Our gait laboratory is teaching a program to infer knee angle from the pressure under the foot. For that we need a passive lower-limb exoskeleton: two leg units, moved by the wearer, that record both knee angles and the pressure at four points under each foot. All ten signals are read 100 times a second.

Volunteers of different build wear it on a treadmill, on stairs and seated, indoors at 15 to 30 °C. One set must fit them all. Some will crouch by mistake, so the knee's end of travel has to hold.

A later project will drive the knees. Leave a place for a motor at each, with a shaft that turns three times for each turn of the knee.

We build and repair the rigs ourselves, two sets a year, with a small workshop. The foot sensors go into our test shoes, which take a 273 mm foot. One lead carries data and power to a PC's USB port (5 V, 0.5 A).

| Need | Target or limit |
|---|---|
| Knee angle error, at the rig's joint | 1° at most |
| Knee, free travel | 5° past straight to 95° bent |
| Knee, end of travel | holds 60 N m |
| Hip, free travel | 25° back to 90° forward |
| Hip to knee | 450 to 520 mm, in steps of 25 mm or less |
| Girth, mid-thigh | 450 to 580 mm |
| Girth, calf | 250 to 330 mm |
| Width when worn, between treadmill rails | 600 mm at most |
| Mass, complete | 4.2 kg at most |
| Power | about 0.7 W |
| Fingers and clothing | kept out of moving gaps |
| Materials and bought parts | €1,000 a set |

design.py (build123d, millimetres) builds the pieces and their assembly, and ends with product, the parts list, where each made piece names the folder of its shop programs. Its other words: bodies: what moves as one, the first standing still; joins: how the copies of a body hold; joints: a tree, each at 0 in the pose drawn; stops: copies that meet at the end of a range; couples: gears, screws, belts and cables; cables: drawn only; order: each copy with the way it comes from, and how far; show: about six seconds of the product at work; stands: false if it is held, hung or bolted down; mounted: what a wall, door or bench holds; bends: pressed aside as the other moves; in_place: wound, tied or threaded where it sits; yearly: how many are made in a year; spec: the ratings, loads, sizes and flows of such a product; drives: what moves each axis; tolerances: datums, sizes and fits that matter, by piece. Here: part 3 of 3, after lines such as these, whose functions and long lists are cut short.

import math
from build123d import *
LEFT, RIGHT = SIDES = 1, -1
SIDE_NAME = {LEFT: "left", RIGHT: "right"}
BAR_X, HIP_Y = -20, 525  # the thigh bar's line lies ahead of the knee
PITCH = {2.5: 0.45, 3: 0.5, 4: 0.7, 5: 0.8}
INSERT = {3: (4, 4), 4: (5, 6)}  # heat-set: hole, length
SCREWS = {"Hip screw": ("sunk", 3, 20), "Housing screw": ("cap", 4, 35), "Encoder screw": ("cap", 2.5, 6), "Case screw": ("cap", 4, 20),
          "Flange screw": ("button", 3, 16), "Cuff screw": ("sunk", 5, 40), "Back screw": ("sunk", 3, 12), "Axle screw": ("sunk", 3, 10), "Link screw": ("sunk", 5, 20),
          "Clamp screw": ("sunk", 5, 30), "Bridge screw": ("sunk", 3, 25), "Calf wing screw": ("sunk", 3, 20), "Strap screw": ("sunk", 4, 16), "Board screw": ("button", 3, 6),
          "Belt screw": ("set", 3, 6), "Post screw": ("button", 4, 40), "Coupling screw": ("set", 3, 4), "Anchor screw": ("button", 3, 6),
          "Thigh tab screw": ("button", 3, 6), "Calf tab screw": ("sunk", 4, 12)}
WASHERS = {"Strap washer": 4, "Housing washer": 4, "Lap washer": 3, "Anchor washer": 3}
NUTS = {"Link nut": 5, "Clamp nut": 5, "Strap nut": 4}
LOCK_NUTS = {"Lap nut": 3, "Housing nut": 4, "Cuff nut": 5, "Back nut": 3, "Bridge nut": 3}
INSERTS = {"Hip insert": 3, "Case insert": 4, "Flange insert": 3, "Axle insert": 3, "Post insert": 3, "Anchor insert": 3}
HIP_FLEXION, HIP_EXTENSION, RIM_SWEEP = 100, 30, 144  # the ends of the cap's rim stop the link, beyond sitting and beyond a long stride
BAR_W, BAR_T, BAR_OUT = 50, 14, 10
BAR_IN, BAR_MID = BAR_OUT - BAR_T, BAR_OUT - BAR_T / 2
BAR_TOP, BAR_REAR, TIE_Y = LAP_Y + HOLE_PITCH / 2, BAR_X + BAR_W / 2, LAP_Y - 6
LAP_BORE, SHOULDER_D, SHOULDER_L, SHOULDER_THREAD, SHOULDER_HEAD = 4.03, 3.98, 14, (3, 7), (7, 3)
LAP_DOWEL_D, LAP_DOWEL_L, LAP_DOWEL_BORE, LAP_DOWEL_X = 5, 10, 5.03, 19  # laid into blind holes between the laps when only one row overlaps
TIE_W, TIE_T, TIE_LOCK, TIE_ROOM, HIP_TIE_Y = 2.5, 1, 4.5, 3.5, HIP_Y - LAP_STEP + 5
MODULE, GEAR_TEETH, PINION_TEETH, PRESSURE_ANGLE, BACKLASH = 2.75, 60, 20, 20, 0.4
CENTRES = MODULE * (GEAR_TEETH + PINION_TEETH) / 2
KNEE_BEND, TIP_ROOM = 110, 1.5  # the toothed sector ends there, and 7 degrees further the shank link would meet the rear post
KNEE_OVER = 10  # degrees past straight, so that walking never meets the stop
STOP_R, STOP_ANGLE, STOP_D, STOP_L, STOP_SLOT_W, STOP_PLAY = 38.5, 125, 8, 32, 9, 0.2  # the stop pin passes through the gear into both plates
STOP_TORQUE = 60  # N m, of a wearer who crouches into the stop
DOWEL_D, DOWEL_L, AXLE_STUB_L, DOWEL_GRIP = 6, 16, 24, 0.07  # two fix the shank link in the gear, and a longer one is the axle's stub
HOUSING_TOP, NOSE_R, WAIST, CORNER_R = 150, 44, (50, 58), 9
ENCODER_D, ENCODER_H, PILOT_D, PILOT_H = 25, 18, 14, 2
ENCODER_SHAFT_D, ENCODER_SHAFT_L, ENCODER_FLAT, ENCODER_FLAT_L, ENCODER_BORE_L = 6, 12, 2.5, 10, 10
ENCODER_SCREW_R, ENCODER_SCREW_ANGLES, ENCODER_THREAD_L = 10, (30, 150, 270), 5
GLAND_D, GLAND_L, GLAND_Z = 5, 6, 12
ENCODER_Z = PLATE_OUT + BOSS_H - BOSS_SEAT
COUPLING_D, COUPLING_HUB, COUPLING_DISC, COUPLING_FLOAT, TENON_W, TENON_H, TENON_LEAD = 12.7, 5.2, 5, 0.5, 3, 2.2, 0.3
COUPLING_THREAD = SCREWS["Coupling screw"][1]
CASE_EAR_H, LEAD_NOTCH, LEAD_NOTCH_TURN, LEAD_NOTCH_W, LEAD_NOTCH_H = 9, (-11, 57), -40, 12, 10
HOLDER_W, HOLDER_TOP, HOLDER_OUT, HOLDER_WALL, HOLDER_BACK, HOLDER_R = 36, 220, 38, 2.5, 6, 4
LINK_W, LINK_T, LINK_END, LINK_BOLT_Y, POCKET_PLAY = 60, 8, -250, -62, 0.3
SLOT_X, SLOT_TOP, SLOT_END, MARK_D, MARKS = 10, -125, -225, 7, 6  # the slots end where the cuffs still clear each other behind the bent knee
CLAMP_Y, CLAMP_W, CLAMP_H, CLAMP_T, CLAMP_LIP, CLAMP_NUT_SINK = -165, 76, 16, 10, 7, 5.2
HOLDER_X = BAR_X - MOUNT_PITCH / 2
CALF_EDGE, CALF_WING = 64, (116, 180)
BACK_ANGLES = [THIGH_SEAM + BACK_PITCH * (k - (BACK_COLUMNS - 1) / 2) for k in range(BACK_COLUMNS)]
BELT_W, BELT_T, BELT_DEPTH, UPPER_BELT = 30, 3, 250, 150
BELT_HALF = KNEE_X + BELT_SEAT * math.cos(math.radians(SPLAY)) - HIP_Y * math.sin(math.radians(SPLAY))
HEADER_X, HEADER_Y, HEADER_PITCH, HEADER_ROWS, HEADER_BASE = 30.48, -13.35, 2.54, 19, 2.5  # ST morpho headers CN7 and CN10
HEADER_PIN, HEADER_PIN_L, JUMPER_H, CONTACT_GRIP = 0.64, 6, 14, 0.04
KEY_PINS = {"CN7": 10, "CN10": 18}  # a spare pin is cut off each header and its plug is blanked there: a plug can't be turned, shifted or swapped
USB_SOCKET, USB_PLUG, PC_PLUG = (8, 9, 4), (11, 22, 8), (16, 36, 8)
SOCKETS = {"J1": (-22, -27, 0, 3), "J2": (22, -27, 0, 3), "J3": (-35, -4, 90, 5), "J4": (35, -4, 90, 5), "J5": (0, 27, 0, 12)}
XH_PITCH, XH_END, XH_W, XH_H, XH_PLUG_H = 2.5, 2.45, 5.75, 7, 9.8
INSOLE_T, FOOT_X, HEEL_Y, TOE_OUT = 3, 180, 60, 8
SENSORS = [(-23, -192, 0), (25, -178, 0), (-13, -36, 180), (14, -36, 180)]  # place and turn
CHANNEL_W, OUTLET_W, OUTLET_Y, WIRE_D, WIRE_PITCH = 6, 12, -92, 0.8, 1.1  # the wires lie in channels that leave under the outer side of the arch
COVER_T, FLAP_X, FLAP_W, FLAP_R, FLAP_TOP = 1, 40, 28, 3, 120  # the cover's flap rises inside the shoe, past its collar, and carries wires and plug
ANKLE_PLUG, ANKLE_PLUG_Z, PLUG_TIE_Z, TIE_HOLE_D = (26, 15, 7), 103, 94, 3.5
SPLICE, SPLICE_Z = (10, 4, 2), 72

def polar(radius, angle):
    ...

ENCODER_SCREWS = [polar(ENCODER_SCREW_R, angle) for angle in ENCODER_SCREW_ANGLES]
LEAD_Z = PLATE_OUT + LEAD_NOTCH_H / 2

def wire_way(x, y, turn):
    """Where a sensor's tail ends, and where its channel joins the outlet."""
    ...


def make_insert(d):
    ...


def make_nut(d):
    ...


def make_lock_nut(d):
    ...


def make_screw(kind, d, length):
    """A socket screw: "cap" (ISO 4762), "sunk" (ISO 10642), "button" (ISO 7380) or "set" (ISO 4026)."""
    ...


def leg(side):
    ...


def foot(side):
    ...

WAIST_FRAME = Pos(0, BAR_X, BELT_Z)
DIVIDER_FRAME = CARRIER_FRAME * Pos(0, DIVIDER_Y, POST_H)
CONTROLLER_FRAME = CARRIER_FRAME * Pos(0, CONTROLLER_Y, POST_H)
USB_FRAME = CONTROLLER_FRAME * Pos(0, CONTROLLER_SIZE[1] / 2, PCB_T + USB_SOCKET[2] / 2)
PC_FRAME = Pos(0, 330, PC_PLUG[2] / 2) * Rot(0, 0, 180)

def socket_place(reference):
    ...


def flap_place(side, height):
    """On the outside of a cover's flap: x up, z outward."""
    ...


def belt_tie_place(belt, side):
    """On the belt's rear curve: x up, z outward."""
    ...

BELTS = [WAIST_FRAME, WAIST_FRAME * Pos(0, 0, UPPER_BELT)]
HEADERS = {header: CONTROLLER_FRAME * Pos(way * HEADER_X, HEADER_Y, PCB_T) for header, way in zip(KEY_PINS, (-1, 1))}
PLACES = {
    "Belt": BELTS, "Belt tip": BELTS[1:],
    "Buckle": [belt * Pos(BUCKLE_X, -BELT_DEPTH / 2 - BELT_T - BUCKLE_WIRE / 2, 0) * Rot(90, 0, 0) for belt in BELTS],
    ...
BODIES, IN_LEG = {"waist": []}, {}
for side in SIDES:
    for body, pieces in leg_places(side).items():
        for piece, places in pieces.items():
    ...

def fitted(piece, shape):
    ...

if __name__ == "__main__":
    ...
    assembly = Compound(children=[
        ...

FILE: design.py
        *fitted("Belt screw", make_screw(*SCREWS["Belt screw"])),  # Belt screw
        *fitted("Post screw", make_screw(*SCREWS["Post screw"])),  # Post screw
        *fitted("Coupling screw", make_screw(*SCREWS["Coupling screw"])),  # Coupling screw
        *fitted("Anchor screw", make_screw(*SCREWS["Anchor screw"])),  # Anchor screw
        *fitted("Thigh tab screw", make_screw(*SCREWS["Thigh tab screw"])),  # Thigh tab screw
        *fitted("Calf tab screw", make_screw(*SCREWS["Calf tab screw"])),  # Calf tab screw
        *fitted("Lap nut", make_lock_nut(LOCK_NUTS["Lap nut"])),  # Lap nut
        *fitted("Housing nut", make_lock_nut(LOCK_NUTS["Housing nut"])),  # Housing nut
        *fitted("Cuff nut", make_lock_nut(LOCK_NUTS["Cuff nut"])),  # Cuff nut
        *fitted("Back nut", make_lock_nut(LOCK_NUTS["Back nut"])),  # Back nut
        *fitted("Link nut", make_nut(NUTS["Link nut"])),  # Link nut
        *fitted("Clamp nut", make_nut(NUTS["Clamp nut"])),  # Clamp nut
        *fitted("Bridge nut", make_lock_nut(LOCK_NUTS["Bridge nut"])),  # Bridge nut
        *fitted("Strap nut", make_nut(NUTS["Strap nut"])),  # Strap nut
        *fitted("Hip insert", make_insert(INSERTS["Hip insert"])),  # Hip insert
        *fitted("Case insert", make_insert(INSERTS["Case insert"])),  # Case insert
        *fitted("Flange insert", make_insert(INSERTS["Flange insert"])),  # Flange insert
        *fitted("Axle insert", make_insert(INSERTS["Axle insert"])),  # Axle insert
        *fitted("Post insert", make_insert(INSERTS["Post insert"])),  # Post insert
        *fitted("Anchor insert", make_insert(INSERTS["Anchor insert"])),  # Anchor insert
    ])


# ---- The product

def spot(place, *point):
    return [round(v, 3) for v in (place * Pos(*point)).position]


def way(place, *direction):
    return [round(v, 6) for v in ((place * Pos(*direction)).position - place.position).normalized()]


def one(side, piece, k=0):
    """A leg unit's copy of a piece; a handed piece goes by its plain name."""
    return (IN_LEG.get((side, piece)) or IN_LEG[side, f"{SIDE_NAME[side].capitalize()} {piece.lower()}"])[k]


def every(piece):
    return [f"{piece}-{k + 1}" for k in range(len(PLACES[piece]))]


def driven_in(copies, travel=45):
    """Steps for fasteners, each along its own axis; those that lie alike go in together."""
    alike = {}
    for copy in copies:
        piece, number = copy.rsplit("-", 1)
        alike.setdefault(tuple(way(PLACES[piece][int(number) - 1], 0, 0, 1)), []).append(copy)
    return [{"put": some, "from": list(axis), "travel": travel} for axis, some in alike.items()]

def leg_order(side):
    hand = SIDE_NAME[side]
    outward, inward, up, down = (way(leg(side), *direction) for direction in ((0, 0, 1), (0, 0, -1), (0, 1, 0), (0, -1, 0)))
    behind = way(leg(side), side, 0, 0)

    def put(piece, direction=None, travel=60):
        step = {"put": [f"@{hand} {piece[1:]}" if piece[0] == "@" else one(side, piece)]}
        return [step | {"from": direction, "travel": travel} if direction else step]

    def fasten(*pieces, some=slice(None)):
        return [step for piece in pieces for step in driven_in(IN_LEG[side, piece][some])]

    def bearing(name, k, direction):
        return [{"put": [one(side, f"{name} bearing {ring}", k) for ring in ("outer", "inner")], "from": direction, "travel": 30}]

    def group(name, *steps):
        return [{"group": f"{hand} {name}", "steps": sum(steps, [])}]

    def rings(first):
        return [{"put": [one(side, "Strap ring", first + k)], "from": inward, "travel": 20} for k in (0, 1)]

    def tapes(*names):
        return [{"put": [one(side, f"{which} {name}")], "in_place": "threaded"} for name in names for which in ("Upper", "Lower")]

    def within(angle):
        x, y = polar(-1, angle)
        return way(leg(side), side * y, 0, x)

    near, far, first, second, tabs = slice(0, 2), slice(2, 4), slice(0, 1), slice(1, 2), slice(-2, None)
    return sum([
        # The outer bearings are pressed on their shafts by their inner rings, and the inner ones into their plate by their outer rings.
        group("axle", put("Knee axle"), fasten("Axle stub"), put("Encoder coupling", outward), fasten("Coupling screw", some=first), put("Coupling disc", outward)),
        group("gear", put("Knee gear"), fasten("Axle insert"), put("@axle", inward), fasten("Axle screw"), put("Shank link", down, 80), fasten("Link nut", "Link screw", "Link dowel"),
              put("Stop buffer", outward), bearing("Knee", 1, outward)),
        group("pinion", put("Pinion shaft"), put("Pinion", outward), bearing("Pinion", 1, outward)),
        group("encoder", [{"put": [one(side, "Encoder"), one(side, "Encoder shaft")]}], fasten("Encoder coupling", "Coupling screw", some=second)),
        # The hub passes through the pilot's bore. The plate goes on with the hub's screw toward the lead and the knee straight, and the reading is then 180 degrees.
        group("outer plate", put("Outer plate"), fasten("Case insert"), put("@encoder", outward, 30), fasten("Encoder screw")),
        group("motor case", put("Motor case"), fasten("Flange insert"), put("Motor holder", up), fasten("Flange screw"), fasten("Cuff nut", some=near)),
        group("thigh shell", put("Thigh shell"), fasten("Anchor insert", some=near)),
        group("thigh wing", put("Thigh wing"), fasten("Anchor insert", some=far)),
        # A ring is first sewn into its tab and the hook tape on its strap, and the strap is passed through the ring when the rig is put on
        group("calf cuff", put("Calf shell"), rings(2), tapes("calf strap", "calf hook tape"), fasten("Strap screw", "Strap washer", "Strap nut", some=slice(0, 4)),
              put("Calf bridge", behind), fasten("Bridge screw", "Bridge nut", some=near)),
        group("hip", put("Hip link"), bearing("Hip", 0, outward), put("Hip cap", outward)),
        group("belt disc", put("Belt disc"), fasten("Hip insert")),
        group("leg", put("Inner plate"), bearing("Knee", 0, outward), bearing("Pinion", 0, outward), fasten("Stop pin"), put("@gear", outward), put("@pinion", outward),
              put("Thigh bar", outward), put("@outer plate", outward), fasten("Housing nut", "Housing washer", "Housing screw", "Post screw"),
              put("@motor case", outward), fasten("Case screw"),
              fasten("Cuff spacer"), put("@thigh shell", inward, 120), fasten("Cuff screw"), fasten("Cuff nut", some=far),
              put("@calf cuff", inward, 120), put("Calf clamp", outward), fasten("Clamp nut", "Clamp screw"),
              put("Thigh back plate", behind), fasten("Back screw", "Back nut", some=near), put("@thigh wing", within(BACK_ANGLES[1]), 30), fasten("Back screw", "Back nut", some=far),
              put("Calf wing", within(sum(CALF_WING) / 2), 30), fasten("Calf wing screw"), fasten("Bridge nut", some=far),
              tapes("calf tab"), fasten("Calf tab screw", "Strap washer", "Strap nut", some=tabs),
              rings(0), tapes("thigh tab", "thigh strap", "thigh hook tape"), fasten("Anchor washer", "Anchor screw", "Thigh tab screw"),
              fasten("Lap dowel"), put("@hip", inward), fasten("Shoulder washer", "Lap screw", "Lap washer", "Lap nut"), [{"put": IN_LEG[side, "Cable tie"], "in_place": "threaded"}],
              put("@belt disc", inward), fasten("Hip screw")),
    ], [])


def leg_joins(side):
    # "press" on an insert: it is melted in and holds by its knurl
    joins = [[copy, one(side, host), "press"] for insert, host in (("Hip insert", "Belt disc"), ("Case insert", "Outer plate"), ("Flange insert", "Motor case"), ("Axle insert", "Knee gear"))
             for copy in IN_LEG[side, insert]]
    joins += [[one(side, a), one(side, b), "press"] for a, b in (("Hip bearing inner", "Hip cap"), ("Hip bearing outer", "Hip link"), ("Stop pin", "Inner plate"), ("Pinion", "Pinion shaft"),
                                                                   ("Axle stub", "Knee axle"))]
    joins += [[insert, one(side, host), "press"] for insert, host in zip(IN_LEG[side, "Anchor insert"], ["Thigh shell"] * 2 + ["Thigh wing"] * 2)]
    joins += [[dowel, one(side, host), "press"] for dowel in IN_LEG[side, "Link dowel"] for host in ("Knee gear", "Shank link")]
    joins += [[one(side, "Stop buffer"), one(side, "Knee gear"), "glue"]]
    joins += [[one(side, "Cable tie", k), one(side, bar), "tie"] for k, bar in enumerate(("Thigh bar", "Hip link"))]
    for name, shaft in (("Knee", "Knee axle"), ("Pinion", "Pinion shaft")):
        joins += [[one(side, f"{name} bearing outer"), one(side, "Inner plate"), "press"], *[[ring, one(side, shaft), "press"] for ring in IN_LEG[side, f"{name} bearing inner"]]]
    # The thigh's straps and tabs are glued on their seats besides their screws; the calf's are only screwed, so that its tabs can be moved.
    for k, (name, which) in enumerate((name, which) for name in ("thigh", "calf") for which in ("Upper", "Lower")):
        strap, tab, ring = one(side, f"{which} {name} strap"), one(side, f"{which} {name} tab"), one(side, "Strap ring", k)
        joins += [[ring, tab, "sew"], [one(side, f"{which} {name} hook tape"), strap, "sew"]]
        joins += [[tab, one(side, "Thigh wing"), "glue"], [strap, one(side, "Thigh shell"), "glue"]] * (name == "thigh")
    return joins


def foot_copies(side):
    """One foot's insole, sensors, cover, splice, plug and tie."""
    k = SIDES.index(side)
    return (every("Insole")[k], every("Force sensor")[k * len(SENSORS):(k + 1) * len(SENSORS)], f"{SIDE_NAME[side].capitalize()} insole cover-1",
            *(every(piece)[k] for piece in ("Supply splice", "Ankle plug", "Plug tie")))


def foot_order(side):
    insole, sensors, cover, splice, plug, tie = foot_copies(side)
    return [*[{"put": copies, "from": [0, 0, 1], "travel": 45} for copies in ([insole], sensors, [cover])], *driven_in([splice, plug]), {"put": [tie], "in_place": "threaded"}]


def foot_joins(side):
    # The wires are bedded in their channels and up the flap with silicone; the lead's pull goes from the plug through the tie into the cover.
    insole, sensors, cover, splice, plug, tie = foot_copies(side)
    return [*[[sensor, insole, "glue"] for sensor in sensors], [cover, insole, "glue"], [splice, cover, "glue"], [tie, plug, "tie"], [tie, cover, "tie"]]


def leg_joints(side):
    hand, frame = SIDE_NAME[side], leg(side)
    bend = way(frame, 0, 0, side)
    travel = [SLOT_END - CLAMP_Y, SLOT_TOP - CLAMP_Y]
    return [
        {"name": f"{hand} hip", "type": "hinge", "on": "waist", "moves": f"{hand} thigh", "at": spot(frame, side * BAR_X, HIP_Y, 0), "axis": way(frame, 0, 0, -side),
         "range": [-HIP_EXTENSION, HIP_FLEXION], "holds_by": "load"},
        {"name": f"{hand} knee", "type": "hinge", "on": f"{hand} thigh", "moves": f"{hand} shank", "at": spot(frame, 0, 0, 0), "axis": bend, "range": [-KNEE_OVER, KNEE_BEND], "holds_by": "load"},
        {"name": f"{hand} pinion", "type": "hinge", "on": f"{hand} thigh", "moves": f"{hand} pinion", "at": spot(frame, 0, CENTRES, 0), "axis": bend},
        {"name": f"{hand} cuff slide", "type": "slide", "on": f"{hand} shank", "moves": f"{hand} calf cuff", "at": spot(frame, 0, CLAMP_Y, 0), "axis": way(frame, 0, 1, 0),
         "range": travel, "holds_by": [one(side, "Calf clamp"), one(side, "Shank link")]}]


def leg_stops(side):
    hip, knee, pinion, slide = leg_joints(side)
    return [{"joint": joint["name"], "at": joint["range"][end], "between": [one(side, a), one(side, b)]} for joint, end, a, b in (
        (hip, 0, "Hip link", "Hip cap"), (hip, 1, "Hip link", "Hip cap"), (knee, 0, "Knee gear", "Stop pin"), (knee, 1, "Knee gear", "Stop pin"),
        (slide, 0, "Clamp screw", "Shank link"), (slide, 1, "Clamp screw", "Shank link"))]


def stop(body, place, point, direction):
    """A point of a cable's way, given in the frame of a place."""
    return [body, spot(place, *point), way(place, *direction)]


def leg_cables(side):
    hand, frame = SIDE_NAME[side], leg(side)

    def on(body, x, y, z, dx=0, dy=1, dz=0):
        return stop(f"{hand} {body}", frame, (side * x, y, z), (side * dx, dy, dz))

    def to_board(reference, drop, z, lane):
        """A slack loop behind the hip, long enough for sitting, the tie on the belt, and a bow into the socket."""
        x, y = SOCKETS[reference][:2]
        return [on("thigh", BAR_REAR + 2, HIP_TIE_Y, z), on("thigh", BAR_REAR + 24, HIP_TIE_Y + 22, z, 1, 0),
                stop("waist", WAIST_FRAME, (side * (BELT_HALF - 5), BELT_DEPTH / 2 + 15, -drop), (-side, 0.5, 0.1)),
                stop("waist", belt_tie_place(BELTS[0], side), (lane, 0, BELT_T + 0.3), (0, -side, 0)),
                stop("waist", DIVIDER_FRAME, (x - side * 16, y + 3, XH_PLUG_H + 30), (side, -0.2, 0)),
                stop("waist", socket_place(reference), (0, 0, XH_PLUG_H), (0, 0, -1))]

    encoder = [on("thigh", 0, ENCODER_D / 2 + GLAND_L, ENCODER_Z + GLAND_Z), on("thigh", *LEAD_NOTCH, LEAD_Z, -0.2), on("thigh", -22, CENTRES - 10, LEAD_Z, -0.3),
               on("thigh", HOLDER_X, HOUSING_TOP - CASE_EAR_H, LEAD_Z), on("thigh", HOLDER_X, HOLDER_TOP, LEAD_Z + 5), on("thigh", BAR_X + 2, HOLDER_TOP + 20, LEAD_Z + 4, 1, 0.2, -0.4),
               on("thigh", BAR_REAR + 2, HOLDER_TOP + 55, BAR_OUT + 2), on("thigh", BAR_REAR + 2, TIE_Y, BAR_OUT - 2), *to_board("J1" if side == LEFT else "J2", 115, BAR_OUT - 2, -1.7)]
    insole = [stop("waist", flap_place(side, ANKLE_PLUG_Z), (ANKLE_PLUG[0] / 2, 0, ANKLE_PLUG[2] / 2), (1, 0, 0)),
              on("shank", -60, LINK_END - 60, 10, -0.3), on("thigh", -125, -70, 10), on("thigh", -90, HOUSING_TOP, BAR_OUT, 0.3), on("thigh", BAR_X - BAR_W / 2 - 5, TIE_Y - 90, BAR_OUT + 2, 0.6),
              on("thigh", BAR_REAR, TIE_Y - 45, BAR_OUT + 4, 1, 0.8, -0.2), on("thigh", BAR_REAR + 7, TIE_Y - 25, BAR_MID + 1, -0.1, 1, -0.3),
              on("thigh", BAR_REAR + 2, TIE_Y, BAR_MID), *to_board("J3" if side == LEFT else "J4", 105, BAR_MID, 1.7)]
    return [{"d": 3, "finish": "#d2602a plastic", "through": encoder}, {"d": 3, "finish": "#c9b23a plastic", "through": insole}]


def foot_cables(side):
    """Two wires from each sensor, along its channel and up the flap: the signal to its pin of the plug, the supply to the splice, which feeds the middle pin."""
    def lying(point, heading):
        return stop("waist", foot(side), (side * point.X, point.Y, INSOLE_T - WIRE_D / 2), (side * heading.X, heading.Y, 0))

    def rising(height, lane, out):
        return stop("waist", flap_place(side, height), (0, -side * lane, out), (1, 0, 0))

    def wire(colour, through):
        return {"d": WIRE_D, "finish": f"{colour} plastic", "through": through}

    inlet, outward, wires = ANKLE_PLUG_Z - ANKLE_PLUG[0] / 2, Vector(1, 0), []
    for sensor in SENSORS:
        tail, junction = wire_way(*sensor)
        heading, rear, outer = (junction - tail).normalized(), math.copysign(1, tail.Y - OUTLET_Y), junction.X > 0
        for signal, colour in enumerate(("red", "yellow")):
            lane, beside = rear * (2 * outer + signal + 0.5) * WIRE_PITCH, Vector((signal - 0.5) * 2 * WIRE_PITCH, 0)
            end = rising(inlet, rear * (1 + outer) * XH_PITCH, ANKLE_PLUG[2] / 2) if signal else rising(SPLICE_Z - SPLICE[0] / 2, lane / 2, SPLICE[2] / 2)
            wires.append(wire(colour, [lying(tail + beside, heading), lying(junction + beside - heading * 0.8 * OUTLET_W, heading), lying(junction + Vector(0.6 * OUTLET_W, lane), outward),
                                       lying(Vector(FLAP_X, OUTLET_Y + lane), outward), rising(COVER_T + FLAP_R, lane, WIRE_D / 2), rising(SPLICE_Z - 2 * SPLICE[0], lane, WIRE_D / 2), end]))
    return [*wires, wire("red", [rising(SPLICE_Z + SPLICE[0] / 2, 0, SPLICE[2] / 2), rising(inlet, 0, ANKLE_PLUG[2] / 2)])]


def back_cables():
    looms = [{"d": 3.5, "finish": colour, "through": [
        stop("waist", socket_place("J5"), (way_out * 3 * XH_PITCH, 0, XH_PLUG_H), (0, 0, 1)), stop("waist", CONTROLLER_FRAME, (way_out * HEADER_X / 2, -40, 62), (0, 1, 0.2)),
        stop("waist", header, (0, 0, HEADER_BASE + JUMPER_H), (0, 0, -1))]} for way_out, header, colour in zip((-1, 1), HEADERS.values(), ("#d2602a plastic", "#6b4a8a plastic"))]
    pc = [stop("waist", USB_FRAME, (0, USB_PLUG[1], 0), (0, 1, 0)), stop("waist", USB_FRAME, (-25, USB_PLUG[1] + 28, 5), (-1, 0, 0)),
          stop("waist", belt_tie_place(BELTS[1], LEFT), (0, 0, BELT_T + 0.6), (0, 1, 0)), stop("waist", USB_FRAME, (-125, -25, 5), (0.1, -1, 0.8)),
          stop("waist", USB_FRAME, (-70, -220, 110), (0.3, -1, 0.2)),
          stop("waist", PC_FRAME, (0, 90, 300), (0, 0, -1)), stop("waist", PC_FRAME, (0, PC_PLUG[1], 0), (0, -1, 0))]
    return [*looms, {"d": 4, "finish": "black rubber", "through": pc}]


def made(piece, material, finish):
    return {piece: {"folder": piece.lower().replace(" ", "_"), "material": material, "finish": finish}}


def bought(name, finish, material, grams):
    return {"bought": name, "finish": finish, "material": material, "grams": grams}


PRINTED = ["Belt disc", "Hip cap", "Left hip link", "Right hip link", "Left thigh bar", "Right thigh bar", "Inner plate", "Left outer plate", "Right outer plate", "Left motor case", "Right motor case",
           "Motor holder", "Left knee gear", "Right knee gear", "Pinion", "Shank link", "Calf clamp", "Left thigh shell", "Right thigh shell", "Left thigh wing", "Right thigh wing",
           "Thigh back plate", "Calf shell", "Calf wing", "Calf bridge", "Back carrier"]
TAPES = [f"{which} {name} {kind}" for kind in ("strap", "hook tape", "tab") for name in ("thigh", "calf") for which in ("Upper", "Lower")]
STANDARD = {"cap": "ISO4762", "sunk": "ISO10642", "button": "ISO7380", "set": "ISO4026"}
WHITE, BLACK = "#e9e7e0 plastic", "black plastic"
BELT_NAME, ENCODER_NAME = "woven belt 30 mm with buckle", "absolute rotary encoder, 25 mm, analogue output, 3.3 V 15 mA, 0.1% linear"
CONTROLLER_NAME, KNEE_BEARING_NAME = "STM32 Nucleo-64 evaluation board, USB 5 V 0.5 W, 12-bit converter", "ball bearing 6808-2RS 40x52x7"
GAIT = [(20, 5, -15, 25), (5, 12, 5, 62), (-8, 5, 25, 30)]

product = {
    "name": "Passive lower-limb exoskeleton for measuring knee angle and foot pressure",
    "yearly": 2,
    "pieces": {
        **{name: entry for piece in PRINTED for name, entry in made(piece, "PLA", WHITE).items()},
        **{name: entry for piece in TAPES for name, entry in made(piece, "fabric", "black fabric").items()},
        **made("Knee axle", "acetal (POM)", WHITE), **made("Pinion shaft", "stainless steel 303", "stainless steel"),
        **made("Divider board", "FR4", "green plastic"), **made("Insole", "foam", "grey foam"), **made("Stop buffer", "rubber NR", "black rubber"),
        **made("Left insole cover", "fabric", "grey fabric"), **made("Right insole cover", "fabric", "grey fabric"),
        "Belt": bought(BELT_NAME, "#9c1f33 fabric", "fabric", 60), "Buckle": bought(BELT_NAME, "chrome", "zinc", 20), "Belt keeper": bought(BELT_NAME, "#7a4a32 leather", "leather", 1),
        "Belt tip": bought(BELT_NAME, "#7a4a32 leather", "leather", 2),
        "Strap ring": bought("strap loop for 25 mm webbing", BLACK, "acetal (POM)", 1),
        "Encoder": bought(ENCODER_NAME, "black paint", "aluminium 6061-T6", 24) | {"threads": [
            {"male": False, "d": 2.5, "pitch": PITCH[2.5], "from": [x, y, 0], "to": [x, y, ENCODER_THREAD_L]} for x, y in ENCODER_SCREWS]},
        "Encoder shaft": bought(ENCODER_NAME, "stainless steel", "stainless steel 303", 5),
        "Encoder coupling": bought("Oldham coupling hub 12.7, bore 6, 0.5 N m", "aluminium", "aluminium 7075-T6", 1.5) | {"threads": [
            {"male": False, "d": COUPLING_THREAD, "pitch": PITCH[COUPLING_THREAD], "from": [0, COUPLING_D / 2, -COUPLING_HUB / 2], "to": [0, ENCODER_SHAFT_D / 2, -COUPLING_HUB / 2]}]},
        "Coupling disc": bought("Oldham coupling disc 12.7, no backlash", BLACK, "acetal (POM)", 0.7),
        "Controller": bought(CONTROLLER_NAME, "#1f5a3a plastic", "FR4", 26),
        **{f"Controller header {header}": bought(CONTROLLER_NAME, BLACK, "PBT-GF30", 3) for header in HEADERS},
        **{f"Jumper plug {header}": bought(f"crimp socket housing 2.54 mm, 2 x 19 ways, polarising key in way {pin}", BLACK, "PBT-GF30", 4) for header, pin in KEY_PINS.items()},
        "USB plug": bought("USB mini-B plug of the PC lead", BLACK, "PVC", 4), "PC plug": bought("USB A plug of the PC lead, 5 V 0.5 A", BLACK, "PVC", 8),
        "Encoder socket": bought("JST XH header with plug, 3 ways", WHITE, "PA6", 0.6), "Insole socket": bought("JST XH header with plug, 5 ways", WHITE, "PA6", 1),
        "Loom socket": bought("JST XH header with plug, 12 ways", WHITE, "PA6", 2), "Ankle plug": bought("JST SM plug and socket, 5 ways", BLACK, "PA6", 3),
        "Force sensor": bought("force-sensing resistor 18 mm, 0 to 10 kgf", "dark grey plastic", "PET", 0.3),
        "Supply splice": bought("crimp splice in a heat-shrink sleeve", BLACK, "copper", 0.3),
        "Hip bearing inner": {"bought": "BEARING 6804"}, "Hip bearing outer": {"bought": "BEARING 6804"},
        "Pinion bearing inner": {"bought": "BEARING 688"}, "Pinion bearing outer": {"bought": "BEARING 688"},
        "Knee bearing inner": bought(KNEE_BEARING_NAME, "steel", "bearing steel 100Cr6", 13), "Knee bearing outer": bought(KNEE_BEARING_NAME, "steel", "bearing steel 100Cr6", 20),
        "Stop pin": {"bought": f"ISO2338 {STOP_D}x{STOP_L}"}, "Axle stub": {"bought": f"ISO2338 {DOWEL_D}x{AXLE_STUB_L}"}, "Link dowel": {"bought": f"ISO2338 {DOWEL_D}x{DOWEL_L}"},
        "Lap dowel": {"bought": f"ISO2338 {LAP_DOWEL_D}x{LAP_DOWEL_L}"}, "Shoulder washer": bought("small washer ISO 7092, 4.3 x 8 x 0.5", "blackened steel", "mild steel S235", 0.14),
        "Lap screw": bought("socket shoulder screw 4 x 14, thread M3, 12.9", "blackened steel", "alloy steel 42CrMo4", 2.6) | {"threads": [
            {"male": True, "d": SHOULDER_THREAD[0], "pitch": PITCH[SHOULDER_THREAD[0]], "from": [0, 0, -SHOULDER_L], "to": [0, 0, -SHOULDER_L - SHOULDER_THREAD[1]]}]},
        "Cable tie": bought("cable tie 2.5 x 200", "#d2602a plastic", "PA6", 0.5), "Belt tie": bought("cable tie 2.5 x 100", BLACK, "PA6", 0.3),
        "Plug tie": bought("cable tie 2.5 x 100", BLACK, "PA6", 0.3), "Cuff spacer": bought("spacer sleeve 5.3 x 10 x 10", BLACK, "PA6-GF30", 0.8),
        **{name: {"bought": f"{STANDARD[kind]} M{d}x{length}", "finish": "blackened steel"} for name, (kind, d, length) in SCREWS.items()},
        **{name: {"bought": f"ISO7089 M{d}", "finish": "blackened steel"} for name, d in WASHERS.items()},
        **{name: {"bought": f"ISO4032 M{d}", "finish": "blackened steel"} for name, d in NUTS.items()},
        **{name: {"bought": f"ISO10511 M{d}", "finish": "blackened steel"} for name, d in LOCK_NUTS.items()},
        **{name: {"bought": f"INSERT M{d}x{INSERT[d][1]}"} for name, d in INSERTS.items()},
    },
    "bodies": BODIES,
    "joins": [*leg_joins(LEFT), *leg_joins(RIGHT), *foot_joins(LEFT), *foot_joins(RIGHT),
              *[[f"Controller header {header}-1", "Controller-1", "solder"] for header in HEADERS],
              *[[insert, "Back carrier-1", "press"] for insert in every("Post insert")],  # melted in
              *[[socket, "Divider board-1", "solder"] for kind in ("Encoder", "Insole", "Loom") for socket in every(f"{kind} socket")],
              *[[f"Jumper plug {header}-1", f"Controller header {header}-1", "press"] for header in HEADERS], ["USB plug-1", "Controller-1", "press"],  # plugged in, and held by their contacts
              *[[tie, f"Belt-{k}", "tie"] for tie, k in zip(every("Belt tie"), (1, 1, 2))]],
    "joints": leg_joints(LEFT) + leg_joints(RIGHT),
    "stops": leg_stops(LEFT) + leg_stops(RIGHT),
    "bends": [[one(side, "Stop buffer"), one(side, "Stop pin")] for side in SIDES],
    "couples": [{"follows": f"{SIDE_NAME[side]} pinion", "drive": f"{SIDE_NAME[side]} knee", "ratio": -GEAR_TEETH / PINION_TEETH, "between": [one(side, "Pinion"), one(side, "Knee gear")]}
                for side in SIDES],
    "drives": [],  # no motor is fitted: the wearer moves every axis, and the pinions idle
    # Supply: 5 V 0.5 A from the PC's USB lead to the controller, whose regulator gives 3.3 V, of which 45 mA go through the loom to J5 of the divider board.
    # Encoders: 3.3 V, ground and signal on J1 (left) and J2 (right). Force sensors: 3.3 V and four signals on J3 (left) and J4 (right).
    # Insole leads are crossed: pin 1 of J3 or J4 (3.3 V) to the ankle plug's middle way; pins 2 to 5 to its other ways from toe to heel (outer and inner forefoot, inner and outer heel).
    # Loom, left half: J5.1 to CN7-16 (3.3 V); the left foot, J5.2 to 5, to CN7-28, 30, 32, 34 (PA0, PA1, PA4, PB0); the left knee, J5.6, to CN7-36 (PC1).
    # Loom, right half: the right knee, J5.7, to CN10-6 (PC5); the right foot, J5.8 to 11, to CN10-13, 15, 24, 34 (PA6, PA7, PB1, PC4); J5.12 to CN10-32 (analogue ground).
    # These are the converter's inputs 0, 1, 4, 8, 11 and 15, 6, 7, 9, 14. The controller's button starts the data stream. There is no motor, brake, battery or stop button.
    "cables": [*leg_cables(LEFT), *leg_cables(RIGHT), *foot_cables(LEFT), *foot_cables(RIGHT), *back_cables()],
    "order": [
        *leg_order(LEFT), *leg_order(RIGHT),
        {"group": "divider", "steps": [{"put": ["Divider board-1"]}, *driven_in(every("Encoder socket") + every("Insole socket") + every("Loom socket"))]},
        {"group": "electronics", "steps": [
            {"put": ["Back carrier-1"]}, *driven_in(every("Post insert")), {"put": ["@divider"], "from": [0, 1, 0], "travel": 30},
            {"put": ["Controller-1", *[f"Controller header {header}-1" for header in HEADERS]], "from": [0, 1, 0], "travel": 30}, *driven_in(every("Board screw")),
            *driven_in([f"Jumper plug {header}-1" for header in HEADERS]), {"put": ["USB plug-1"], "from": [0, 0, 1], "travel": 60}]},
        {"put": ["@electronics"]}, {"put": ["@left leg"], "from": [1, 0, 0], "travel": 200}, {"put": ["@right leg"], "from": [-1, 0, 0], "travel": 200},
        *[{"put": [f"Belt-{k}", f"Belt keeper-{k}", *tip], "in_place": "threaded"} for k, tip in ((1, []), (2, every("Belt tip")))], *driven_in(every("Buckle") + every("Belt screw")),
        {"put": every("Belt tie"), "in_place": "threaded"},
        *foot_order(LEFT), *foot_order(RIGHT), *driven_in(["PC plug-1"])],
    "show": [{"move": {f"{stand} hip": a, f"{stand} knee": b, f"{swing} hip": c, f"{swing} knee": d}, "seconds": 0.5}
             for stand, swing in (("left", "right"), ("right", "left")) * 2 for a, b, c, d in GAIT],
    "tolerances": {"together": [[f"{SIDE_NAME[side].capitalize()} knee gear", "Shank link"] for side in SIDES]},  # the dowels' holes are reamed through both
    "stands": False,
    "mounted": every("Belt"),  # they are buckled round the wearer, whose legs also carry the cuffs
    "spec": {"grams": 3750, "volts": 5, "watts": 0.7,
             "loads": [{"joint": f"{SIDE_NAME[side]} knee", "newton_metres": STOP_TORQUE} for side in SIDES]},
}
